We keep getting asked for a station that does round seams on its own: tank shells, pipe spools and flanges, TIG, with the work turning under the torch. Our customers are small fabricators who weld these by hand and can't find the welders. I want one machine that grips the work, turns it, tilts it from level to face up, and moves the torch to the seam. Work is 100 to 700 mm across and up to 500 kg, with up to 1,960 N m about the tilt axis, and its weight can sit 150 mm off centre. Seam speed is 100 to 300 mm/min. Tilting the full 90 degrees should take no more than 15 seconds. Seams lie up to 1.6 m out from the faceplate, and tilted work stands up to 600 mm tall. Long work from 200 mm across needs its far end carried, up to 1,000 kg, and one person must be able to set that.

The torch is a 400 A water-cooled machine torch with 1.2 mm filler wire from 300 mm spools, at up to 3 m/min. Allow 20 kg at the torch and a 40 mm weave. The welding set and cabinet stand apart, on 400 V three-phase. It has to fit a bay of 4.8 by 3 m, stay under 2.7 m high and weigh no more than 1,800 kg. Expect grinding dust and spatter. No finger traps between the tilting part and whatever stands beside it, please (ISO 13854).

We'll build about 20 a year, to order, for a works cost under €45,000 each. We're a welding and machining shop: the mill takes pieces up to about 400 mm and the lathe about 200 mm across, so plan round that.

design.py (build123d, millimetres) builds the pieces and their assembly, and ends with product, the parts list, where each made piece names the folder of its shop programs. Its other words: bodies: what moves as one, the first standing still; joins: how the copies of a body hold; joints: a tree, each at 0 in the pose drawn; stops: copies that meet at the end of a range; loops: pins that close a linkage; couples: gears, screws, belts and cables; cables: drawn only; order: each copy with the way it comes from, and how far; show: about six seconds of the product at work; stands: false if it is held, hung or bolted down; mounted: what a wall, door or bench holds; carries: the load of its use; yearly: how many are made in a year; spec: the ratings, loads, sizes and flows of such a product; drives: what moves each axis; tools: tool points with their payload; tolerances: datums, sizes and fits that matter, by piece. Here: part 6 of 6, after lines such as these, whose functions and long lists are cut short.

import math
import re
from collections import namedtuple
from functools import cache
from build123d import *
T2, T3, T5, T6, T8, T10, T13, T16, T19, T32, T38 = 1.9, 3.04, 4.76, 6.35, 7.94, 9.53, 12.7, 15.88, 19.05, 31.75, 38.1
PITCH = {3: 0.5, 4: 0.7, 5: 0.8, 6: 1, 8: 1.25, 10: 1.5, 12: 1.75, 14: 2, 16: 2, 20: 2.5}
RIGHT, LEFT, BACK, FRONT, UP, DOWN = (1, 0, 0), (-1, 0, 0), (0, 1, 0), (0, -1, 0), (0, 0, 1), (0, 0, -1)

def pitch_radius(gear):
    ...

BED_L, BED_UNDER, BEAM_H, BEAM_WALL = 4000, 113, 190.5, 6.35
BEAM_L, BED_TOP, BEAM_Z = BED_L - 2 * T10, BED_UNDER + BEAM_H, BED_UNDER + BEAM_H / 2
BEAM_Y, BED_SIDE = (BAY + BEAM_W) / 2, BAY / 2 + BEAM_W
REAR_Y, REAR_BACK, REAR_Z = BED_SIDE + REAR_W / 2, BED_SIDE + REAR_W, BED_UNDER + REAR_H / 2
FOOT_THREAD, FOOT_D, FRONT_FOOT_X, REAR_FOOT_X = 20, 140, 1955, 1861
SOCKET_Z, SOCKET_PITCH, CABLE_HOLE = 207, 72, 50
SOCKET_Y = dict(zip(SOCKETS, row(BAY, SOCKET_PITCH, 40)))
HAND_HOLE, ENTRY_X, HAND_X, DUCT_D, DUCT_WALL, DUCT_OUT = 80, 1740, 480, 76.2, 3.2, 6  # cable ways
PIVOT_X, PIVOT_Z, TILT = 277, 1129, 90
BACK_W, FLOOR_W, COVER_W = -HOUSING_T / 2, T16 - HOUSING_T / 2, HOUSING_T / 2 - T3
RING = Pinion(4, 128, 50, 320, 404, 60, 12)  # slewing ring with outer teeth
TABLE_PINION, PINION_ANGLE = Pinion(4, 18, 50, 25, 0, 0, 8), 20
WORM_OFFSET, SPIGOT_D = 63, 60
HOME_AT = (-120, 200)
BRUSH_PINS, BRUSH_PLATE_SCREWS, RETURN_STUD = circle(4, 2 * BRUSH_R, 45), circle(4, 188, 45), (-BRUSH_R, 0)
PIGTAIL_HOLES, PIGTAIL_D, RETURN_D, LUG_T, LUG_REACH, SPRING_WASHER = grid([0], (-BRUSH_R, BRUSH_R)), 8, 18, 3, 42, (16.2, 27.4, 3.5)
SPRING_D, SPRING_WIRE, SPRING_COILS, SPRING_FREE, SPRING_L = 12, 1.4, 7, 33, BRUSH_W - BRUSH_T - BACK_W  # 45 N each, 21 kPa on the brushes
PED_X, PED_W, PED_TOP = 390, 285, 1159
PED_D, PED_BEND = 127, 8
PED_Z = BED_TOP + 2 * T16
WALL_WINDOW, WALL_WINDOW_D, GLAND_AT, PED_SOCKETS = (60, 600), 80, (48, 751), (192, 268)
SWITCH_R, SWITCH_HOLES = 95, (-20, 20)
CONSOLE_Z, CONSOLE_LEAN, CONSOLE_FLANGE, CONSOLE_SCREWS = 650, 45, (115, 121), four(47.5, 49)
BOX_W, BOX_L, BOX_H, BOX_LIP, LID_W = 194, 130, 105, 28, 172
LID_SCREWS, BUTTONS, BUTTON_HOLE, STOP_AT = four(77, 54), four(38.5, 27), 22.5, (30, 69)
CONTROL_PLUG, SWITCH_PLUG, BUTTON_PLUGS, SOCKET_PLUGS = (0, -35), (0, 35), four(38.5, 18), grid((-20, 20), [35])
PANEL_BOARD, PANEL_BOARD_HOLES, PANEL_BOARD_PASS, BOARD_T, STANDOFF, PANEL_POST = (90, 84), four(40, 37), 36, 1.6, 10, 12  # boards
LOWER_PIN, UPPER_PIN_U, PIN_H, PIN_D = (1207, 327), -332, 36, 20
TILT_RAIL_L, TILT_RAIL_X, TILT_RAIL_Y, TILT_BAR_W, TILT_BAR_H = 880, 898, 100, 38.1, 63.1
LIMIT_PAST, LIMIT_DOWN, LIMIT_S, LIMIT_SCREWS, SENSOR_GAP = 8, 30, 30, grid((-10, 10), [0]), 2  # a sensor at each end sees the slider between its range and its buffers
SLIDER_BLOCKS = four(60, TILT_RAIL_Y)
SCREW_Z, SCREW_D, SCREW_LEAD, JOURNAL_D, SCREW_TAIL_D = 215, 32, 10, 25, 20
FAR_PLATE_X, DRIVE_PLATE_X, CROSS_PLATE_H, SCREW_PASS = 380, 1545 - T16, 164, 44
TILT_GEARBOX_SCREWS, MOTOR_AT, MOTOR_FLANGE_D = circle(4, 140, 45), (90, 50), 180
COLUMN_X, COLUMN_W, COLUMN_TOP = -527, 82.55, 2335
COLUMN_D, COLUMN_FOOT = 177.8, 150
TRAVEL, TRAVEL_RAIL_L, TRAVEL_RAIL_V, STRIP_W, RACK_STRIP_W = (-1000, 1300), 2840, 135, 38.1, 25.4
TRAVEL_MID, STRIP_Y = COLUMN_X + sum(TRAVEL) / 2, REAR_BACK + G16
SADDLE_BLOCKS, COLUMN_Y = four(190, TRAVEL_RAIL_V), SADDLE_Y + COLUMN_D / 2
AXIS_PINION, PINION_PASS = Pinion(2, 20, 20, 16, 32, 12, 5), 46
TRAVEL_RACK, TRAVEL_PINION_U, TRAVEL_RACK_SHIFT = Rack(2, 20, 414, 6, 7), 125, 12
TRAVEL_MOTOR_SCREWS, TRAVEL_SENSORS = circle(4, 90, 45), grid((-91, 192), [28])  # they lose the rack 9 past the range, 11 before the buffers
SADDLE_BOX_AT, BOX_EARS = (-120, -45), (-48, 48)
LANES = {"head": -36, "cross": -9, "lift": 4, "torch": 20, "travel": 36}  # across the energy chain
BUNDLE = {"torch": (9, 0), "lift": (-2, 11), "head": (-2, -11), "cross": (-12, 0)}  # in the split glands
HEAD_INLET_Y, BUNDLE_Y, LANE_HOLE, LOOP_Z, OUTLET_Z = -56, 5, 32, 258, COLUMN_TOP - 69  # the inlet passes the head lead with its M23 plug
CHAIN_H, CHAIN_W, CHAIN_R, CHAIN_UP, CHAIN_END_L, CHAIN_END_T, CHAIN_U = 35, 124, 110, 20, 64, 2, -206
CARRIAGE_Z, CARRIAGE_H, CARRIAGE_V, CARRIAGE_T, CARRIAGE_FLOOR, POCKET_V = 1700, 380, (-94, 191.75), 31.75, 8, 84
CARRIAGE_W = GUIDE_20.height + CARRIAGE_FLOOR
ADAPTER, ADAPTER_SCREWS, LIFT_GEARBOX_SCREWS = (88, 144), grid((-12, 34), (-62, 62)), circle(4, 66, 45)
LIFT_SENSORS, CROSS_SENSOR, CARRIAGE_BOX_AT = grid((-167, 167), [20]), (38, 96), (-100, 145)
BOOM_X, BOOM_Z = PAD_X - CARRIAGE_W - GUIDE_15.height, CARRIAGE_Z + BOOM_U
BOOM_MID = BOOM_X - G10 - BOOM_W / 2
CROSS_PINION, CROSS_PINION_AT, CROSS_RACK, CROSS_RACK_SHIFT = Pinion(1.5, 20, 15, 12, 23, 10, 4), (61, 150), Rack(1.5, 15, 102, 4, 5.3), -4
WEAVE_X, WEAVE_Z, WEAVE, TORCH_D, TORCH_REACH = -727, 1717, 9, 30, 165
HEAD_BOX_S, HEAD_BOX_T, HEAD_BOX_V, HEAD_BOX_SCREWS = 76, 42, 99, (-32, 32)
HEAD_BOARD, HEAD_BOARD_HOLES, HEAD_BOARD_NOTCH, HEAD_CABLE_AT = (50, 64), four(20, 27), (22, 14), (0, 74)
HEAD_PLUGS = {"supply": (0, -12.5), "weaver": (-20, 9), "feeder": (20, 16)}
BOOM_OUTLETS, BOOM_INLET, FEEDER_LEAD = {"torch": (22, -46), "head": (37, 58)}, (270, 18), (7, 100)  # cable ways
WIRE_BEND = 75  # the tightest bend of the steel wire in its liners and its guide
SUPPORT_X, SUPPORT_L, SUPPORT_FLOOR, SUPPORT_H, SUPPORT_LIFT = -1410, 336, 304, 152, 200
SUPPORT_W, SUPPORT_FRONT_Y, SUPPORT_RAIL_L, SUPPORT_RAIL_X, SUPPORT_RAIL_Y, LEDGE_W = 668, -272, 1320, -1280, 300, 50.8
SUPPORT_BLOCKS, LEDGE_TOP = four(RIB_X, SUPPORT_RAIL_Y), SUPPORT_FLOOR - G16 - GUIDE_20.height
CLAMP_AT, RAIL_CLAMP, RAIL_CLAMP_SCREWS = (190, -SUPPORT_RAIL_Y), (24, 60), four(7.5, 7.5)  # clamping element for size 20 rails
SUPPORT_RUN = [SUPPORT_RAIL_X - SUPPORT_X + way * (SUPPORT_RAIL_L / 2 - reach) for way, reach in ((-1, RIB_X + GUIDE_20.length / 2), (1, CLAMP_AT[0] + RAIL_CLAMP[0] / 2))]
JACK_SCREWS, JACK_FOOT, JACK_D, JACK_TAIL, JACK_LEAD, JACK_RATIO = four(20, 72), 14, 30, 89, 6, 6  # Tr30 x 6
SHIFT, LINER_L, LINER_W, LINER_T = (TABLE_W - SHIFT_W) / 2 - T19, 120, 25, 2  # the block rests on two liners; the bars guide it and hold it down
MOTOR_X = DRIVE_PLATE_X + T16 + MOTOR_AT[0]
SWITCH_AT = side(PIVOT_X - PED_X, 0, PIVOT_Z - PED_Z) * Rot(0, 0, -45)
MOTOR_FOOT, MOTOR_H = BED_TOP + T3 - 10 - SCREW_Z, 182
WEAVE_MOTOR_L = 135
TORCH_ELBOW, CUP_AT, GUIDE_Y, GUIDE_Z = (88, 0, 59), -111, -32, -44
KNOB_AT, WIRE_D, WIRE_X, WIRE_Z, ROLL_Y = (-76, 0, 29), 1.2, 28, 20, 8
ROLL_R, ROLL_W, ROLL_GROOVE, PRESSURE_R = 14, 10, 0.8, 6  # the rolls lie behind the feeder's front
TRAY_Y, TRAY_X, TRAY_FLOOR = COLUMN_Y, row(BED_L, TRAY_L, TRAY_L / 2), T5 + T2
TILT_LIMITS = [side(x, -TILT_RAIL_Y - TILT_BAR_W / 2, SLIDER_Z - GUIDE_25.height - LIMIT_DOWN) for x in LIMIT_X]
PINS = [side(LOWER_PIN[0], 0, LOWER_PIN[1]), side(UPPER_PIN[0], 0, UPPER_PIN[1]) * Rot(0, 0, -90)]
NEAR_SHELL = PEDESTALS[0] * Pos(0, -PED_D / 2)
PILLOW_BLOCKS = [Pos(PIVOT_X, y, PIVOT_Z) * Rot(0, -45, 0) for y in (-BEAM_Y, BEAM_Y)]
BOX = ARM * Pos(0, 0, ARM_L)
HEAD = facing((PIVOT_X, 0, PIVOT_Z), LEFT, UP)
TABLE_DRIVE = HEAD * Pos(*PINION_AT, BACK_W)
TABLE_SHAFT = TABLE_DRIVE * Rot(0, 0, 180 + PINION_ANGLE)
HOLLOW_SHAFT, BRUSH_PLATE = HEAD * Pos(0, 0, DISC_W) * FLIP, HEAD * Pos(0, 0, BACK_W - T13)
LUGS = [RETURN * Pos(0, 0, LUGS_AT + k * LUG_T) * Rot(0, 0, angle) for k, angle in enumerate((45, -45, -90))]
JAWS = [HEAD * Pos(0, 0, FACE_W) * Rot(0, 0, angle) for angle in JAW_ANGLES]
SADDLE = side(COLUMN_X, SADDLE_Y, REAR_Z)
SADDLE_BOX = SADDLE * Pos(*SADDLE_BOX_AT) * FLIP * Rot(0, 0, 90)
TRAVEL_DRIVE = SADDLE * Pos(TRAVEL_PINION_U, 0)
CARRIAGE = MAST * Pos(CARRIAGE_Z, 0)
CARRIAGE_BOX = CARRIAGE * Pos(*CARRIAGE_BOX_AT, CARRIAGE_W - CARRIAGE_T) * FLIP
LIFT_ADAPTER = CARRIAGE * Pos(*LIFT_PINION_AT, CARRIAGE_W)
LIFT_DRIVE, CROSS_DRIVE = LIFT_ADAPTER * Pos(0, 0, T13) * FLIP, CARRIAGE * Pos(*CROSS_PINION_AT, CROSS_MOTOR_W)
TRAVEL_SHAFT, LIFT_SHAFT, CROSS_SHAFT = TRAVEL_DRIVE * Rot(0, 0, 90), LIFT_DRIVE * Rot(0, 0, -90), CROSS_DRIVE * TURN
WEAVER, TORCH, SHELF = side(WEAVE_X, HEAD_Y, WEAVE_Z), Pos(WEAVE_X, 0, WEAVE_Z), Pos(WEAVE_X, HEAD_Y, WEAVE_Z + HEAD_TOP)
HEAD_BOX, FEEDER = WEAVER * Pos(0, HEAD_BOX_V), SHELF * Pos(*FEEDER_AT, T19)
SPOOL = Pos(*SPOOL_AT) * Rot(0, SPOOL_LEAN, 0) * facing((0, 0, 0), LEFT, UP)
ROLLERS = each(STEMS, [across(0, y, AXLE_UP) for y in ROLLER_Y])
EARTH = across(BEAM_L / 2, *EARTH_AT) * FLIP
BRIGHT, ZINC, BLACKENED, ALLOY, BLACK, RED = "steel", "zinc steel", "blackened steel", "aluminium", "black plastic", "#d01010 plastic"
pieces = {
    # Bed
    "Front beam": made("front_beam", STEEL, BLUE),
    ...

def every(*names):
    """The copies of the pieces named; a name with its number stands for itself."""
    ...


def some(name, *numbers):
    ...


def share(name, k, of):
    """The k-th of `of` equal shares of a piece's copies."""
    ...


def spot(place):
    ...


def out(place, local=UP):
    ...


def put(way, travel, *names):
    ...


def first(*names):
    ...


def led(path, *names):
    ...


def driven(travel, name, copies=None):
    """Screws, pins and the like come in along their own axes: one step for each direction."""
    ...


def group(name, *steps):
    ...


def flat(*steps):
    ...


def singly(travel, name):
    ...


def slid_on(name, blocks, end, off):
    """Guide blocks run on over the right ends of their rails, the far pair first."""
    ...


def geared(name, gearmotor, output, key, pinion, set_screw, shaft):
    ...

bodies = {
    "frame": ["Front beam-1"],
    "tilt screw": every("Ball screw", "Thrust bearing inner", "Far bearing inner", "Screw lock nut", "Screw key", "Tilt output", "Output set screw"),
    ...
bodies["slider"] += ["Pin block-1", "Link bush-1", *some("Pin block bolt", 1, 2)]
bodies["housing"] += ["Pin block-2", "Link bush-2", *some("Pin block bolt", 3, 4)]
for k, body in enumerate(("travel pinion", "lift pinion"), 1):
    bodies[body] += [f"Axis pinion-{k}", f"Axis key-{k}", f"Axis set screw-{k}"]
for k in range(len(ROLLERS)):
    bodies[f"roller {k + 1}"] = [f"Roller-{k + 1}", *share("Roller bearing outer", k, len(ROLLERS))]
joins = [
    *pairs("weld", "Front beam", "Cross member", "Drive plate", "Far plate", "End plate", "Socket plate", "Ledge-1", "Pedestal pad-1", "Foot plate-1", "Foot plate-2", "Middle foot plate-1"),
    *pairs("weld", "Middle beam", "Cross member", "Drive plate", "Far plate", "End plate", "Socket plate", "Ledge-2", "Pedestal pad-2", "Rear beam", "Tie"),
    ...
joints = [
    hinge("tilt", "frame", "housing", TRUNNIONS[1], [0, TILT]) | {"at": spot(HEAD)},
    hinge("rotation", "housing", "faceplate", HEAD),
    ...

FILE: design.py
couples = [
    {"follows": "table pinion", "drive": "rotation", "ratio": -RING.teeth / TABLE_PINION.teeth, "between": ["Table pinion-1", "Ring outer-1"]},
    {"follows": "tilt screw", "drive": "tilt slide", "ratio": 360 / SCREW_LEAD, "between": ["Ball screw-1", "Ball nut-1"], "unit": True},
    {"follows": "travel pinion", "drive": "travel", "ratio": math.degrees(1 / pitch_radius(AXIS_PINION)), "between": ["Axis pinion-1", "Travel rack-1"]},
    {"follows": "lift pinion", "drive": "lift", "ratio": -math.degrees(1 / pitch_radius(AXIS_PINION)), "between": ["Axis pinion-2", "Lift rack-1"]},
    {"follows": "cross pinion", "drive": "cross", "ratio": -math.degrees(1 / pitch_radius(CROSS_PINION)), "between": ["Cross pinion-1", "Cross rack-1"]},
    {"follows": "jack wheel", "drive": "handwheel", "ratio": -1 / JACK_RATIO, "between": ["Jack wheel-1", "Jack worm-1"], "unit": True},
    {"follows": "support lift", "drive": "jack wheel", "ratio": -JACK_LEAD / 360, "between": ["Jack screw-1", "Jack wheel-1"], "unit": True},
    {"follows": "support shift", "drive": "shift screw", "ratio": PITCH[12] / 360, "between": ["Lead nut-1", "Shift screw-1"]},
]

drives = [
    {"joint": "tilt", "by": ["Tilt gearbox-1", "Tilt output-1"], "rated": 2400, "peak": 4400, "speed": 6, "brake": True},  # 9000 N through screw and link, at their worst lever
    {"joint": "rotation", "by": ["Table gearmotor-1", "Table output-1"], "rated": 980, "peak": 1500, "speed": 12.6},
    {"joint": "travel", "by": ["Travel gearmotor-1", "Travel output-1"], "rated": 1500, "peak": 3000, "speed": 32},
    {"joint": "lift", "by": ["Lift gearmotor-1", "Lift output-1"], "rated": 2000, "peak": 3000, "speed": 32, "brake": True},
    {"joint": "cross", "by": ["Cross gearmotor-1", "Cross output-1"], "rated": 500, "peak": 900, "speed": 13.5},
    {"joint": "weave", "by": ["Weave gearmotor-1", "Weave output-1"], "rated": 8, "peak": 12, "speed": 60},
    {"joint": "wire feed", "by": ["Wire feeder-1", "Feed roll-1"], "rated": 3, "peak": 5, "speed": 270},
]

order = flat(
    # The bed's weldment
    first("Front beam"), put(BACK, 50, "Cross member", "Drive plate"), put(UP, 200, "Tilt bar"), put(UP, 300, "Far plate"),
    put(BACK, 50, "Middle beam"), put(UP, 100, "Ledge", "Pedestal pad"), put(BACK, 50, "Rear beam"), put(BACK, 280, "Cable duct"), put(LEFT, 50, "End plate"), put(RIGHT, 50, "Socket plate"),
    put(LEFT, 50, "Hook-1", "Hook-2"), put(RIGHT, 50, "Hook-3", "Hook-4"), put(DOWN, 50, "Foot plate", "Middle foot plate", "Tie"), put(BACK, 50, "Rail strip", "Rack strip"),
    put(DOWN, 60, "Levelling foot"), put(BACK, 50, "Tray plate"), put(UP, 50, "Tray"), driven(20, "Tray screw"), put(UP, 50, "Chain end-1"), driven(20, "Chain end screw", share("Chain end screw", 0, 2)),
    driven(30, "Bed socket"), put(RIGHT, 30, "Return socket", "Torch socket"), driven(20, "Earth washer"), put(LEFT, 40, "Earth stud"), put(RIGHT, 30, "Earth nut"),
    put(UP, 30, "Bed cap"), put(DOWN, 20, "Drain plug"), driven(20, "Duct bush"), driven(15, "Beam grommet"), driven(30, "Riser grommet"),
    # Guides
    driven(20, "Support datum pin"), driven(20, "Tilt datum pin"), driven(20, "Travel datum pin"), put(LEFT, 30, "Cartridge dowel"), driven(30, "Pedestal dowel"),
    put(UP, 100, "Support rail", "Tilt rail"), put(BACK, 50, "Travel rail", "Travel rack"),
    driven(40, "Support rail screw"), driven(40, "Tilt rail screw"), driven(40, "Travel rail screw"), driven(40, "Travel rack screw"),
    slid_on("Support block", SUPPORT_BLOCKS, SUPPORT_RAIL_X + SUPPORT_RAIL_L / 2 - SUPPORT_X, [0, 0, 100]),
    led([[SUPPORT_RAIL_X + SUPPORT_RAIL_L / 2 + 50 - SUPPORT_X - CLAMP_AT[0], 0, 0], [0, 0, 120]], "Rail clamp", "Rail clamp screw"),
    slid_on("Slider block", SLIDER_BLOCKS, TILT_RAIL_X + TILT_RAIL_L / 2 - LOWER_PIN[0], [0, 0, 100]),
    slid_on("Saddle block", SADDLE_BLOCKS, TRAVEL_MID + TRAVEL_RAIL_L / 2 - COLUMN_X, [0, 50, 0]),
    driven(50, "Support stop"), driven(50, "Support stop screw"), driven(15, "Support buffer"),
    driven(30, "Stop block"), driven(70, "Stop block screw"), driven(15, "Tilt buffer"), driven(15, "Travel buffer"),
    driven(20, "Tilt limit"), driven(45, "Tilt limit screw"),
    # Tilt drive
    group("tilt screw", first("Ball screw", "Ball nut"), put(LEFT, 950, "Nut bracket"), driven(40, "Ball nut screw"), put(RIGHT, 220, "Cartridge-1"),
          [put(RIGHT, 220, f"Thrust bearing outer-{k}", f"Thrust bearing inner-{k}") for k in (1, 2)], put(RIGHT, 180, "Screw lock nut"), put(BACK, 20, "Screw key"),
          put(LEFT, 30, "Far bearing outer", "Far bearing inner")),
    led([[-175, 0, 0], [0, 0, 200]], "@tilt screw"), put(LEFT, 60, "Cartridge-2"), singly(40, "Cartridge screw"),
    led([[160, 0, 0], [0, 0, 250]], "Tilt gearbox", "Tilt output", "Tilt motor", "Motor cowl"), singly(40, "Tilt gearbox screw"), put(FRONT, 150, "Output set screw"),
    put(UP, 50, "Slider"), driven(40, "Slider block screw"), driven(40, "Bracket screw"),
    [group(f"pin block {k}", first(f"Pin block-{k}"), put(FRONT, 60, f"Link bush-{k}")) for k in (1, 2)],
    put(UP, 50, "@pin block 1"), driven(40, "Pin block bolt", some("Pin block bolt", 1, 2)), put(UP, 250, "Middle deck", "Motor deck"), driven(20, "Deck screw"),
    # Pedestals and console
    [group(shell.lower(), first(shell), put(way, 50, f"Pedestal wall-{k}"), put(DOWN, 50, f"Pedestal flange-{k}"), put(out(PILLOW_BLOCKS[0]), 50, f"Bearing seat-{k}"),
           put(RIGHT, 200, f"Pedestal cap-{k}"), put(UP, 50, *share("Gusset", k - 1, 2)), put(BACK, 50, "Housing stop") if k == 1 else []) for k, (shell, way) in enumerate((("Near shell", BACK), ("Far shell", FRONT)), 1)],
    put(UP, 200, "@near shell"), put(UP, 200, "@far shell"), driven(40, "Pedestal bolt"), driven(30, "Pedestal socket"), put(FRONT, 20, "Gland", "Window grommet"),
    group("console", first("Console box"), put(out(BOX, DOWN), 20, "Panel standoff"), led([out(BOX, (0, 0, -10)), out(BOX, (0, -BOX_L, 0))], "Panel nut"),
          put(out(BOX, FRONT), 30, "Console end-1"), put(out(BOX, BACK), 30, "Console end-2"), put(out(BOX, DOWN), 30, "Console arm"), put(BACK, 30, "Console flange"),
          put(BACK, 15, "Console grommet")),
    put(FRONT, 50, "@console"), driven(16, "Console screw"),
    put(out(BOX), 110, "Panel board"), driven(110, "Panel board screw"), put(LEFT, 50, "Stop button", "Stop cap"), put(RIGHT, 45, "Button nut-5"),
    group("panel", first("Console panel"), [put(out(BOX), 50, f"Button-{k}", f"Button cap-{k}") for k in (1, 2, 3, 4)], put(out(BOX, DOWN), 50, *some("Button nut", 1, 2, 3, 4))),
    put(out(BOX), 60, "@panel"), driven(20, "Panel screw"),
    # Headstock
    group("table drive", first("Table gearmotor", "Table output"), put(out(TABLE_SHAFT, RIGHT), 20, "Table key")),
    [group(f"jaw spindle {k + 1}", first(f"Jaw spindle-{k + 1}"), put(out(jaw, LEFT), 140, f"T nut-{k + 1}"),
           [put(out(jaw, LEFT), 60, copy) for copy in (*share("Spindle nut", 2 * k, 6), f"Thrust block-{k + 1}", *share("Spindle nut", 2 * k + 1, 6))]) for k, jaw in enumerate(JAWS)],
    group("faceplate", first("Faceplate back"), put(LEFT, 30, "Faceplate"), driven(40, "Layer screw"), [put(RIGHT, 60, f"@jaw spindle {k}") for k in (1, 2, 3)], driven(40, "Thrust block screw"),
          put(RIGHT, 30, "Hollow shaft"), driven(40, "Hollow shaft screw"), put(RIGHT, 30, "Collector"), driven(30, "Collector screw")),
    group("brushes", first("Brush plate"), driven(20, "Return washer"), put(LEFT, 80, "Return stud"),
          [put(RIGHT, 60, name) for name in ("Return nut-1", "Stud frame", "Pigtail lug-1", "Pigtail lug-2", "Return lug", "Return spring washer", "Return nut-2", "Stud lid")],
          driven(75, "Stud lid screw"),
          put(LEFT, 50, "Brush spring"), put(LEFT, 30, "Brush"), put(LEFT, 70, "Brush pin")),
    group("slewing ring", first("Ring inner", "Ring outer"), put(LEFT, 30, "Faceplate dowel")),
    group("headstock", first("Housing back"), put(LEFT, 30, "Ring seat"), put(LEFT, 30, "Housing side"), put(LEFT, 130, "Housing end"), driven(30, "Trunnion"), driven(40, "Trunnion screw"),
          [put(way, 120, f"Pillow block-{k}", f"Pillow insert-{k}") for k, way in ((1, FRONT), (2, BACK))], driven(20, "Pillow set screw"), put(LEFT, 30, "Pointer"),
          put(LEFT, 40, "Ring dowel"), put(LEFT, 130, "@slewing ring"), driven(130, "Ring screw"), put(RIGHT, 110, "@table drive"), driven(40, "Table gearmotor screw"),
          put(LEFT, 130, "Table pinion"), put(LEFT, 80, "Pinion washer"), put(LEFT, 80, "Pinion screw"), put(RIGHT, 50, "Home sensor"),
          put(LEFT, 100, "Spacer ring"), put(LEFT, 160, "@faceplate"), driven(130, "Faceplate screw"),
          put(UP, 420, "Housing cover-1"), put(DOWN, 420, "Housing cover-2"), driven(20, "Cover screw"),
          put(RIGHT, 60, "@brushes"), driven(20, "Brush plate washer"), driven(40, "Brush plate screw"), put(RIGHT, 50, "@pin block 2"), driven(40, "Pin block bolt", some("Pin block bolt", 3, 4))),
    put(out(PILLOW_BLOCKS[0]), 600, "@headstock"), driven(50, "Pillow block bolt"), put(FRONT, 50, "Tilt switch"), driven(20, "Tilt switch screw"),
    group("link", first("Link"), put(FRONT, 30, "Link cheek-1", "Link cheek-3"), put(BACK, 30, "Link cheek-2", "Link cheek-4")),
    put((0.7071, 0, 0.7071), 100, "@link"), put(FRONT, 90, "Link pin"), singly(20, "Pin washer"), singly(30, "Pin screw"),
    [step for k, jaw in enumerate(JAWS) for step in (
        group(f"jaw {k + 1}", first(f"Jaw-{k + 1}"), put(LEFT, 30, f"Jaw post-{k + 1}"), put(out(jaw, LEFT), 30, f"Jaw insert-{k + 1}"),
              put(out(jaw, LEFT), 90, *share("Insert screw", k, 3)), put(out(jaw, LEFT), 100, f"Grip bolt-{k + 1}"), put(out(jaw, RIGHT), 50, f"Grip nut-{k + 1}"),
              driven(20, "Side nut", share("Side nut", k, 3)), driven(60, "Side bolt", share("Side bolt", k, 3))),
        put(LEFT, 30, f"@jaw {k + 1}"))], driven(90, "Jaw screw"),
    # Roller support
    group("support body", first("Support floor"), put(UP, 30, "Support side"), put(UP, 160, "Support front"), put(BACK, 30, "Support back"), put(FRONT, 70, "Support rib"),
          put(RIGHT, 80, *share("Bush bracket", 0, 2)), put(LEFT, 80, *share("Bush bracket", 1, 2))),
    group("jack", first("Jack", "Jack worm", "Jack wheel", "Jack screw"), put(FRONT, 50, "Coupling"), put(UP, 60, "Spring pin-1")),
    put(UP, 50, "@support body"), driven(30, "Support block screw"), driven(30, "Clamp fixing screw"), put(UP, 400, "@jack"), driven(40, "Jack foot screw"),
    put(FRONT, 300, "Wheel shaft"), put(UP, 60, "Spring pin-2"),
    put(FRONT, 290, "Flange bearing", "Flange insert"), driven(30, "Flange bearing screw"), put(UP, 20, "Flange set screw"), put(FRONT, 50, "Handwheel"), put(UP, 45, "Spring pin-3"),
    put(UP, 50, "Support top"), driven(40, "Support top screw"),
    put(UP, 130, "Guide bush"), driven(30, "Guide bush screw"),
    group("lift table", first("Lift table"), put(DOWN, 40, "Guide rod"), driven(60, "Rod bolt"), put(UP, 20, "Wear strip"), driven(20, "Wear strip screw")),
    put(UP, 380, "@lift table"), put(UP, 60, "Jack top screw"),
    group("shift", first("Shift block"), put(UP, 40, "Lead nut"), put(DOWN, 20, "Slide liner"), put(FRONT, 40, "Shift bush-1", "Shift bush-2"), put(BACK, 40, "Shift bush-3", "Shift bush-4"), put(FRONT, 270, "Cross bar"), put(FRONT, 290, "Shift screw"),
          put(FRONT, 60, "Bar stand-1"), put(BACK, 60, "Bar stand-2"), driven(20, "Bar washer"), driven(30, "Bar screw"), driven(50, "Shift sleeve"), driven(30, "Shift nut")),
    put(UP, 50, "@shift"), driven(40, "Stand screw"),
    group("platform", first("Platform"), put(DOWN, 50, "Stem collar")), put(UP, 60, "@platform"), driven(60, "Platform screw"),
    [step for k in (1, 2) for step in (group(f"cradle {k}", first(f"Cradle-{k}"), put(DOWN, 30, f"Stem-{k}")), put(UP, 280, f"@cradle {k}"))],
    put(DOWN, 20, "Stem stop"), driven(35, "Stem stop screw"),
    [step for k, (lock, way) in enumerate((("Long lock", LEFT), ("Short lock", RIGHT)), 1) for step in (group(lock.lower(), first(lock), put(FRONT, 50, f"Tommy bar-{k}")), put(way, 75, f"@{lock.lower()}"))],
    [step for k, roller in enumerate(ROLLERS) for step in (
        group(f"roller {k + 1}", first(f"Roller axle-{k + 1}"), put(out(roller), 45, f"Roller bearing outer-{2 * k + 1}", f"Roller bearing inner-{2 * k + 1}"), put(out(roller, DOWN), 120, f"Roller-{k + 1}"),
              put(out(roller, DOWN), 45, f"Roller bearing outer-{2 * k + 2}", f"Roller bearing inner-{2 * k + 2}"), driven(30, "Roller spacer", share("Roller spacer", k, 4))),
        put(UP, 60, f"@roller {k + 1}"))], driven(30, "Axle screw"),
    # Column, carriage and boom
    group("column", first("Column"), put(LEFT, 30, "Column pad"), put(UP, 30, "Column cap"), put(FRONT, 30, "Saddle"), put(BACK, 30, "Chain arm"), put(UP, 40, "Lifting eye"),
          put(LEFT, 15, "Column grommet"), driven(15, "Column gland"), put(FRONT, 30, "Pinion guard"), driven(30, "Guard screw"), put(UP, 30, "Chain end-2"),
          driven(20, "Chain end screw", share("Chain end screw", 1, 2)), driven(20, "Lift datum pin"), put(LEFT, 30, "Lift rail", "Lift rack"), driven(30, "Lift rail screw"), driven(30, "Lift rack screw")),
    put(BACK, 50, "@column"), driven(40, "Saddle block screw"),
    geared("travel drive", "Travel gearmotor", "Travel output", "Axis key-1", "Axis pinion-1", "Axis set screw-1", TRAVEL_SHAFT), put(BACK, 70, "@travel drive"),
    driven(30, "Travel gearmotor screw"), driven(50, "Travel sensor"), put(BACK, 30, "Saddle box"), driven(20, "Saddle box screw"),
    group("boom", first("Boom"), put(RIGHT, 30, "Boom pad"), put(FRONT, 30, "Head plate"), put(BACK, 30, "Boom end"), put(BACK, 30, "Spool arm"),
          put(BACK, 20, "Tail gland", "Hose gland"), put(RIGHT, 15, "Hose grommet"), put(UP, 15, "Lead grommet"), driven(20, "Boom datum pin"),
          put(RIGHT, 30, "Boom rail", "Cross rack"), driven(30, "Boom rail screw"), driven(30, "Cross rack screw"),
          put(BACK, 450, *some("Boom block", 1, 3)), put(BACK, 300, *some("Boom block", 2, 4)), driven(20, "Boom stop")),
    geared("cross drive", "Cross gearmotor", "Cross output", "Cross key", "Cross pinion", "Cross set screw", CROSS_SHAFT),
    group("carriage", first("Carriage"), put(RIGHT, 40, "Carriage block"), driven(30, "Carriage block screw"), driven(20, "Boom buffer"),
          put(LEFT, 40, "@boom"), driven(50, "Boom block screw"), put(RIGHT, 60, "Cross sensor")),
    put(UP, 950, "@carriage"), driven(40, "Lift stop"), driven(45, "Lift stop screw"), driven(20, "Lift buffer"), driven(30, "Lift sensor"), put(RIGHT, 80, "@cross drive"), driven(30, "Cross gearmotor screw"),
    put(RIGHT, 30, "Carriage box"), driven(20, "Carriage box screw"),
    geared("lift motor", "Lift gearmotor", "Lift output", "Axis key-2", "Axis pinion-2", "Axis set screw-2", LIFT_SHAFT),
    group("lift drive", first("@lift motor"), put(RIGHT, 70, "Lift adapter"), driven(30, "Lift gearmotor screw")), put(LEFT, 60, "@lift drive"), driven(30, "Adapter screw"),
    # Head
    group("weaver shaft", first("Weaver shaft"), put(BACK, 70, "Weaver cover"), [put(BACK, 70, f"Weave bearing outer-{k}", f"Weave bearing inner-{k}") for k in (1, 2)], put(BACK, 40, "Weave lock nut")),
    group("weave drive", first("Weave gearmotor", "Weave output"), put(RIGHT, 20, "Weave key")),
    group("weaver", first("Weaver body"), put(FRONT, 70, "@weaver shaft"), put(BACK, 50, "@weave drive"), driven(30, "Weave gearmotor screw"), put(DOWN, 70, "Weave set screw")),
    put(FRONT, 160, "@weaver"), driven(90, "Weaver screw"), driven(20, "Head standoff"), put(FRONT, 20, "Thermal pad"), put(FRONT, 30, "Head board"), driven(20, "Head board screw"), put(FRONT, 60, "Head box"), driven(60, "Head box screw"),
    put(UP, 30, "Feeder shelf"), driven(40, "Shelf screw"), put(UP, 30, "Wire feeder", "Feed roll", "Pressure roll"), driven(30, "Feeder screw"), put(LEFT, 30, "Feeder knob"),
    group("torch", first("Torch"), put(DOWN, 20, "Torch cup"), put(DOWN, 150, "Wire guide"), put(BACK, 20, "Guide set screw")),
    put(FRONT, 30, "Weaver disc"), driven(30, "Disc screw"), put(FRONT, 30, "Torch saddle"), put(FRONT, 50, "@torch"), put(FRONT, 50, "Torch cap"), driven(50, "Torch screw"),
    put(out(SPOOL), 40, "Hub spindle", "Spool hub"), put(out(SPOOL, DOWN), 30, "Hub spindle nut"), put(out(SPOOL), 140, "Spool", "Wire coil"), put(out(SPOOL), 40, "Spool nut"),
)


def cable(d, *route, finish="black rubber", bend=None):
    """Straight runs between corners; a body's name holds for the corners after it. A fourth number widens one bend, `bend` all of them."""
    corners = []
    for item in route:
        if isinstance(item, str):
            body = item
        else:
            corners.append((body, Vector(*item[:3]), item[3] if len(item) > 3 else bend or 3.3 * d))
    ways = [(b[1] - a[1]).normalized() for a, b in zip(corners, corners[1:])]
    through = [(*corners[0][:2], ways[0])]
    for (body, at, radius), come, go in zip(corners[1:], ways, ways[1:]):
        reach = radius * math.tan(math.radians(come.get_angle(go)) / 2)
        through += [(body, at - come * reach, come), (body, at + go * reach, go)]
    through.append((*corners[-1][:2], ways[-1]))
    return {"d": d, "finish": finish, "through": [[body, [round(v, 2) for v in at], [round(v, 4) for v in way]] for body, at, way in through]}


def via(frame, *points):
    return [spot(frame * Pos(*point)) for point in points]


INLET_X, PLUG_Z, TRAY_BEND_X = BED_L / 2 - 12, PANEL_POST + 12, SUPPORT_X
SADDLE_BOX_X, BOX_HALF = COLUMN_X + SADDLE_BOX_AT[0], 38
COLUMN_BACK, HOSE_X, HOSE_Z = COLUMN_Y + COLUMN_D / 2, BOOM_MID + BOOM_OUTLETS["torch"][0], BOOM_Z + BOOM_OUTLETS["torch"][1]
HEAD_LEAD_X, HEAD_LEAD_Z = BOOM_MID + BOOM_OUTLETS["head"][0], BOOM_Z + BOOM_OUTLETS["head"][1]
DUCT_LEVELS = {"head": -25, "cross": -14, "lift": -3, "torch": 11.5, "travel": 26}


def to_console(d, u, *ending):
    """From the control socket through the front beam, the near pedestal and the console's arm."""
    y = SOCKET_Y["control"] + u
    return cable(d, "frame", (INLET_X, y, SOCKET_Z), (ENTRY_X - u, y, SOCKET_Z), (ENTRY_X - u, u - BEAM_Y, SOCKET_Z), (PED_X, u - BEAM_Y, SOCKET_Z), *up_the_arm(u, u - BEAM_Y), *ending)


def from_tilt_limit(limit, drop):
    """Under the near bar, and through the drive plate's window."""
    x, y, z = spot(limit * Pos(0, -26, LIMIT_S / 2))
    level, lane = SOCKET_Z - drop / 3, SOCKET_Y["control"] + 10
    return cable(4, "frame", (x, y, z), (x, y, z - drop), (DRIVE_PLATE_X - 130, y, z - drop), (DRIVE_PLATE_X - 40, -220, level), (ENTRY_X + 60, -220, level), (INLET_X - 80, lane, level), (INLET_X, lane, level))


def up_the_arm(u, y):
    return [(PED_X, y, CONSOLE_Z - 110), (PED_X + u, y, CONSOLE_Z - 15), (PED_X + u, -BEAM_Y - PED_D / 2, CONSOLE_Z), *via(BOX, (u, 0, -60))]


def to_headstock(d, socket, lane, *ending):
    """Through the middle beam and the far pedestal, and out of its window behind the housing."""
    u, v = lane
    y, level, x, z = SOCKET_Y[socket] + v / 2, SOCKET_Z + u, PED_X + WALL_WINDOW[0] + u, PED_Z + WALL_WINDOW[1] + v
    return cable(d, "frame", (INLET_X, y, SOCKET_Z), (ENTRY_X + v, y, level), (ENTRY_X + v, BEAM_Y + v, level), (PED_X + u, BEAM_Y + v, level), (PED_X + u, BEAM_Y + v, z - 450),
                 (x, BEAM_Y + 20 + v, z - 200), (x, BEAM_Y + 20 + v, z), *ending)


def chain_loop(y):
    return [(TRAY_BEND_X, y, TRAY_FLOOR + CHAIN_UP, CHAIN_R), "column", (TRAY_BEND_X, y, LOOP_Z, CHAIN_R)]


def to_column(name):
    """From its own socket through the duct, along the tray and through the energy chain."""
    y, z, run = SOCKET_Y[name], SOCKET_Z + DUCT_LEVELS[name], COLUMN_Y + LANES[name]
    return ["frame", (INLET_X, y, SOCKET_Z), (REAR_FOOT_X, y, z), (REAR_FOOT_X, run, z), (REAR_FOOT_X, run, TRAY_FLOOR + CHAIN_UP), *chain_loop(run)]


def into_column(name):
    u, v = BUNDLE[name]
    y, z = COLUMN_Y + BUNDLE_Y + u, LOOP_Z + v
    return [*to_column(name), (SADDLE_BOX_X - BOX_HALF, COLUMN_Y + LANES[name], LOOP_Z), (SADDLE_BOX_X + 20, y, z), (COLUMN_X + 20, y, z)]

def up_the_column(name, back, depth):
    """Up inside the column, out at its top, and down behind all that the carriage sweeps."""
    x, z = COLUMN_X + BUNDLE[name][1], OUTLET_Z + BUNDLE[name][0]
    return [(x, COLUMN_Y + LANES[name], z), (x, COLUMN_BACK + back, z), (x, COLUMN_BACK + back, depth, 60)]


def from_head_board(plug, u):
    return via(HEAD_BOX, (*HEAD_PLUGS[plug], STANDOFF + 11), (*HEAD_PLUGS[plug], HEAD_BOX_T - 6), (u, HEAD_CABLE_AT[1] - HEAD_BOX_V, HEAD_BOX_T - 6))


def lift_loop(name, back, depth, v):
    """A hanging loop, which rises into the underside of the carriage's box."""
    x, y, z = spot(CARRIAGE * Pos(CARRIAGE_BOX_AT[0] - BOX_HALF, CARRIAGE_BOX_AT[1] + v, -40))
    return [*up_the_column(name, back, depth), "carriage", (x, y, depth, 60), (x, y, z)]


# Supply, from the cabinet, which holds the isolator, a breaker for each rail, the drives, the PLC, the safety relay and the welding set.
# Each drive has a socket and a screened hybrid cable of its own; the contacts that it takes are in brackets, power and signal.
#   400 V 1.6 A   inverter -> tilt socket -> tilt motor, its absolute encoder and protector, and its 24 V brake (4 + 8)
#   230 V 13 A    servo drive -> rotation socket -> table servo and its encoder; home sensor -> PLC input (4 + 7)
#   230 V 8 A     servo drive -> travel socket -> travel servo and its encoder (4 + 4)
#   230 V 8 A     servo drive -> lift socket -> carriage box -> lift servo, its encoder and its 24 V brake (4 + 6)
#   48 V 2 A      stepper drive -> cross socket -> carriage box -> cross stepper and its encoder (4 + 6)
#   24 V 4 A      power unit -> head socket -> both boxes -> head board -> weave gearmotor (own driver, by CAN) and feeder motor (bridge on the board,
#                 limited to 1.6 A, with two isolated 24 V inputs); travel, lift and cross sensors -> PLC inputs (3 + 10)
#   24 V 0.5 A    power unit -> control socket -> panel board -> four buttons, tilt switch, foot switch and pendant -> PLC inputs;
#                 each tilt limit -> the inverter's enable for its direction (4 + 12, with the stop button)
#   stop button   two channels on a cable of their own -> safety relay, which cuts all drives, the arc and the wire, and drops the brakes
#                 racks, screw and link lie open, so by hand the axes move only while a button is held, and by program only with the cell's fence shut
#   earth         site -> earth stud -> bed and sockets; housing by its motor's earth core; saddle, carriage and lift adapter by leads from their boxes
#   400 A         welding set -> torch socket -> torch, with gas and water in the same sleeve; work -> jaws -> collector -> brushes -> stud -> return socket
#                 the torch's lead is drawn in with its plug on: duct, split glands and the boom's grommet leave 46 or more
cables = [
    cable(11, "frame", (INLET_X, SOCKET_Y["tilt"], SOCKET_Z), (MOTOR_X + 80, SOCKET_Y["tilt"], SOCKET_Z), (MOTOR_X + 80, MOTOR_AT[1] + 104, SOCKET_Z), (MOTOR_X, MOTOR_AT[1] + 104, SOCKET_Z),
          (MOTOR_X, MOTOR_AT[1] + 104, SCREW_Z + MOTOR_FOOT + 70)),
    *[from_tilt_limit(limit, drop) for limit, drop in zip(TILT_LIMITS, (30, 15))],
    to_headstock(13, "rotation", (12, -10), (470, 250, 925), "housing", (440, 300, 1060), *via(TABLE_DRIVE, (-235, WORM_OFFSET + 130, -56), (-235, WORM_OFFSET + 64, -56))),
    to_headstock(5, "rotation", (12, 8), (465, 250, 943), (475, 240, 830, 20), (467, HOME_AT[1] - 10, 830, 20), "housing", *via(HEAD, (*HOME_AT, -190), (*HOME_AT, BACK_W - 20))),
    to_headstock(RETURN_D, "return", (-10, 0), (440, 270, 935), (445, 250, 770), (430, 120, 770), "housing", *via(LUGS[2], (120, 0, RETURN_D / 2), (LUG_REACH, 0, RETURN_D / 2))),
    *[cable(PIGTAIL_D, "housing", *via(place, (LUG_REACH, 0, PIGTAIL_D / 2), (math.dist(RETURN_STUD, hole), 0, PIGTAIL_D / 2)), *via(BRUSH_PLATE, (*hole, T13 + SPRING_L)), finish="copper")
      for place, hole in zip(LUGS, PIGTAIL_HOLES)],
    to_console(6, 5, *via(BOX, (5, 8, 60), (*CONTROL_PLUG, 60), (*CONTROL_PLUG, PLUG_Z))),
    to_console(5, -8, *via(BOX, (-8, 0, 40), (-20, *STOP_AT), (38 - BOX_W / 2, *STOP_AT))),
    *[cable(3, "frame", *via(BOX, (*plug, PLUG_Z), (*plug, 40), (*button, 55), (*button, BOX_H + T2 - 38))) for plug, button in zip(BUTTON_PLUGS, BUTTONS)],
    *[cable(4, "frame", (PED_X + PED_W / 2 - 12, -BEAM_Y, PED_Z + z), (PED_X + 60, -BEAM_Y, PED_Z + z), (PED_X + u, -BEAM_Y - 20, CONSOLE_Z - 15), (PED_X + u, -BEAM_Y - PED_D / 2, CONSOLE_Z + 6),
            *via(BOX, (u, 9, -60), (u, 6, 52), (*plug, 52), (*plug, PLUG_Z))) for z, u, plug in zip(PED_SOCKETS, (-3, 3), SOCKET_PLUGS)],
    cable(4, "frame", *via(NEAR_SHELL * SWITCH_AT, (SWITCH_R + 10, 14, 18), (SWITCH_R + 10, 50, 18)), *via(NEAR_SHELL, (GLAND_AT[0], -48, GLAND_AT[1]), (GLAND_AT[0], 40, GLAND_AT[1]), (0, 40, CONSOLE_Z - PED_Z + 10), (0, 0, CONSOLE_Z - PED_Z + 10)),
          *via(BOX, (0, 14, -60), (0, 6, 45), (*SWITCH_PLUG, 45), (*SWITCH_PLUG, PLUG_Z))),
    *[cable(CHAIN_H, "frame", (-CHAIN_END_L / 2, y, TRAY_FLOOR + CHAIN_UP), *chain_loop(y), (COLUMN_X + CHAIN_U - CHAIN_END_L / 2, y, LOOP_Z), finish=BLACK)
      for y in (COLUMN_Y - CHAIN_W / 2, COLUMN_Y + CHAIN_W / 2)],  # the energy chain, 2200 long, as its two side bands
    cable(11, *to_column("travel"), (SADDLE_BOX_X - 10, COLUMN_Y + LANES["travel"], LOOP_Z), (SADDLE_BOX_X + 40, COLUMN_BACK + 60, LOOP_Z), (COLUMN_X + TRAVEL_PINION_U, COLUMN_BACK + 60, LOOP_Z),
          (COLUMN_X + TRAVEL_PINION_U, COLUMN_BACK + 60, 410), *via(TRAVEL_DRIVE, (0, 410 - REAR_Z, -160), (0, 50, -160))),
    cable(11, *into_column("lift"), *lift_loop("lift", 210, 960, 22)),
    cable(10, *into_column("cross"), *lift_loop("cross", 235, 935, 0)),
    cable(11, *to_column("head"), (SADDLE_BOX_X - BOX_HALF, COLUMN_Y + LANES["head"], LOOP_Z)),
    cable(11, "column", (SADDLE_BOX_X + BOX_HALF, COLUMN_Y + HEAD_INLET_Y, LOOP_Z), (COLUMN_X + 20, COLUMN_Y + HEAD_INLET_Y, LOOP_Z), *lift_loop("head", 260, 910, -22)),
    cable(4, "column", *via(SADDLE, (TRAVEL_SENSORS[0][0], SADDLE_BOX_AT[1] + BOX_HALF, -50), (*TRAVEL_SENSORS[0], -50), (*TRAVEL_SENSORS[0], -18))),
    cable(4, "column", *via(SADDLE, (SADDLE_BOX_AT[0], SADDLE_BOX_AT[1] + BOX_HALF, -50), *[(SADDLE_BOX_AT[0], TRAVEL_SENSORS[1][1], w) for w in (-50, -COLUMN_D - 20)],
          (*TRAVEL_SENSORS[1], -COLUMN_D - 20), (*TRAVEL_SENSORS[1], -18))),
    cable(10, "carriage", *via(CARRIAGE, (*CARRIAGE_BOX_AT, CARRIAGE_W - CARRIAGE_T), (*CARRIAGE_BOX_AT, 86)), *via(LIFT_DRIVE, (-185, -150, -35), (-185, -31, -35))),
    cable(7, "carriage", *via(CARRIAGE, (CARRIAGE_BOX_AT[0] + BOX_HALF, CARRIAGE_BOX_AT[1], -40), (CROSS_PINION_AT[0] - 38, CARRIAGE_BOX_AT[1], -40))),
    cable(4, "carriage", *via(CARRIAGE, (CARRIAGE_BOX_AT[0] + BOX_HALF, 120, -30), (-20, 120, -30), (10, CROSS_SENSOR[1], -30), (*CROSS_SENSOR, -30), (*CROSS_SENSOR, CARRIAGE_W - CARRIAGE_T - 10))),
    cable(4, "carriage", *via(CARRIAGE, (-108, 138, CARRIAGE_W - CARRIAGE_T), (-108, 138, 62), (LIFT_SENSORS[0][0], 100, 62), (*LIFT_SENSORS[0], 62), (*LIFT_SENSORS[0], CARRIAGE_W + 7))),
    cable(4, "carriage", *via(CARRIAGE, (-92, 138, CARRIAGE_W - CARRIAGE_T), (-92, 138, 56), (-70, 90, 56), (-40, 75, 43), (135, 75, 43), (LIFT_SENSORS[1][0], 55, 62), (*LIFT_SENSORS[1], 62), (*LIFT_SENSORS[1], CARRIAGE_W + 7))),
    cable(9, "carriage", *via(CARRIAGE_BOX, (22, -BOX_HALF, 14)), (-570, 1010, 1622), (-600, 1100, 1622), (-600, 1560, 1622, 80), "boom", (HEAD_LEAD_X, 1560, HEAD_LEAD_Z, 80),
          (HEAD_LEAD_X, 900, HEAD_LEAD_Z), *via(WEAVER, (*HEAD_CABLE_AT, -300), (*HEAD_CABLE_AT, STANDOFF))),
    cable(4, "boom", *from_head_board("weaver", -FEEDER_LEAD[0]), *via(WEAVER, (-FEEDER_LEAD[0], HEAD_CABLE_AT[1], -WEAVE_MOTOR_L - 35), (0, 0, -WEAVE_MOTOR_L - 35), (0, 0, -WEAVE_MOTOR_L))),
    cable(4, "boom", *from_head_board("feeder", FEEDER_LEAD[0]), *via(WEAVER, (FEEDER_LEAD[0], HEAD_CABLE_AT[1], -FEEDER_LEAD[1])), *via(SHELF, (*FEEDER_LEAD, T19 + 29)), *via(FEEDER, (8, 115, 29))),
    cable(16, *into_column("torch"), *up_the_column("torch", 290, 950),
          "carriage", (COLUMN_X, COLUMN_BACK + 440, 950, 60), (COLUMN_X, COLUMN_BACK + 440, 1570), (HOSE_X, 1640, 1570, 60), "boom", (HOSE_X, 1640, HOSE_Z, 60), (HOSE_X, 700, HOSE_Z),
          (-705, BOOM_INLET[0] + 66, BOOM_Z + BOOM_INLET[1]), (WEAVE_X + TORCH_ELBOW[0], BOOM_INLET[0] - 22, BOOM_Z + BOOM_INLET[1]), "torch", *via(TORCH, (TORCH_ELBOW[0], 24, TORCH_ELBOW[2]))),
    cable(5, "boom", *via(SPOOL, (118, 0, 0), (118, -300, 0)), *via(FEEDER, (WIRE_X, 300, WIRE_Z), (WIRE_X, 40, WIRE_Z)), finish="white plastic", bend=WIRE_BEND),  # the wire, in its liners and between the rolls
    cable(WIRE_D, "boom", *via(FEEDER, (WIRE_X, 40, WIRE_Z), (WIRE_X, -34, WIRE_Z)), finish="copper"),
    cable(5, "boom", *via(FEEDER, (WIRE_X, -34, WIRE_Z), (WIRE_X, -170, WIRE_Z)), *via(TORCH, (0, GUIDE_Y, 38)), "torch", *via(TORCH, (0, GUIDE_Y, -20)), finish="white plastic", bend=WIRE_BEND),
    cable(6, "frame", *via(EARTH, (0, 0, 8), (0, 0, 60)), (BEAM_L / 2 - 60, SOCKET_Y["tilt"] + 10, SOCKET_Z + 6), (INLET_X, SOCKET_Y["tilt"] + 10, SOCKET_Z + 6), finish="green plastic"),  # earth
    *[cable(4, body, *via(box, (BOX_HALF, 26, 40), (BOX_EARS[1] + 8, 26, 40), (BOX_EARS[1] + 8, 12, 20), (BOX_EARS[1], 2, 9)), finish="green plastic") for body, box in (("column", SADDLE_BOX), ("carriage", CARRIAGE_BOX))],
    cable(4, "carriage", *via(CARRIAGE, (-100, 154, CARRIAGE_W - CARRIAGE_T), (-100, 154, 75)), *via(LIFT_ADAPTER, (*ADAPTER_SCREWS[-1], 37), (*ADAPTER_SCREWS[-1], T13 + 6)), finish="green plastic"),
]


def feeding(angle):
    """The feed roll's turn, with what the wire takes along."""
    run = angle * (ROLL_R - ROLL_GROOVE)
    return {"wire feed": angle, "pressure roll": round(run / PRESSURE_R), "spool": round(run / 118)}


product = {
    "name": "Circumferential welding station with tilting positioner",
    "yearly": 20,
    "pieces": pieces,
    "bodies": bodies,
    "joins": joins,
    "joints": joints,
    "couples": couples,
    "loops": [{"between": ["link", "housing"], "at": spot(PINS[1]), "axis": list(BACK)}],
    "drives": drives,
    "stops": [
        {"joint": "support travel", "at": SUPPORT_RUN[0], "between": ["Support floor-1", "Support buffer-1"]},
        {"joint": "support travel", "at": SUPPORT_RUN[1], "between": ["Support floor-1", "Support buffer-2"]},
        {"joint": "support lift", "at": 0, "between": ["Lift table-1", "Guide bush-1"]},
        {"joint": "support lift", "at": SUPPORT_LIFT, "between": ["Jack screw-1", "Jack-1"]},
        {"joint": "support shift", "at": -SHIFT, "between": ["Shift block-1", "Bar stand-1"]},
        {"joint": "support shift", "at": SHIFT, "between": ["Shift block-1", "Bar stand-2"]},
    ],
    "tools": [
        {"on": "Torch cup-1", "at": spot(TORCH * Pos(0, 0, -TORCH_REACH)), "payload_kg": 20},  # the boom's rating, taken at the tip
        {"on": "Faceplate-1", "at": spot(HEAD * Pos(0, 0, 400)), "payload_kg": 500},  # 1960 N m about the tilt
    ],
    "carries": [{"on": every("Roller"), "newtons": 10000}],  # 5000 N on each station
    "tolerances": {  # dowel holes are reamed through the mating pieces once these are aligned and bolted, and on into the bought slewing ring
        "together": [["Pedestal pad", "Pedestal flange"], ["Drive plate", "Cartridge"], ["Far plate", "Cartridge"], ["Housing back", "Ring seat"],
                     ["Spacer ring", "Faceplate back"], ["Faceplate back", "Faceplate"]],
    },
    "cables": cables,
    "order": order,
    "show": [
        {"move": {"travel": 480, "lift": -40, "cross": -60}, "seconds": 1.2},
        {"move": {"rotation": 45, "weave": WEAVE, **feeding(180), "cross": 0}, "seconds": 0.5, "steady": True},
        {"move": {"rotation": 90, "weave": -WEAVE, **feeding(360)}, "seconds": 0.5, "steady": True},
        {"move": {"rotation": 135, "weave": WEAVE, **feeding(540)}, "seconds": 0.5, "steady": True},
        {"move": {"weave": 0, "lift": 380}, "seconds": 0.8},
        {"move": {"tilt": TILT, "travel": 1150}, "seconds": 1.6},
        {"move": {"lift": -20, "cross": -120, "rotation": 360, **feeding(1080)}, "seconds": 1.4},
    ],
    "stands": False,
    "mounted": every("Levelling foot", "Tray plate"),  # by floor anchors
    "spec": {
        "grams": 1540000,
        "volts": 400,
        "loads": [{"on": "Faceplate-1", "newtons": 4900, "way": list(DOWN), "at": spot(HEAD * Pos(0, 0, 400))}],
    },
}
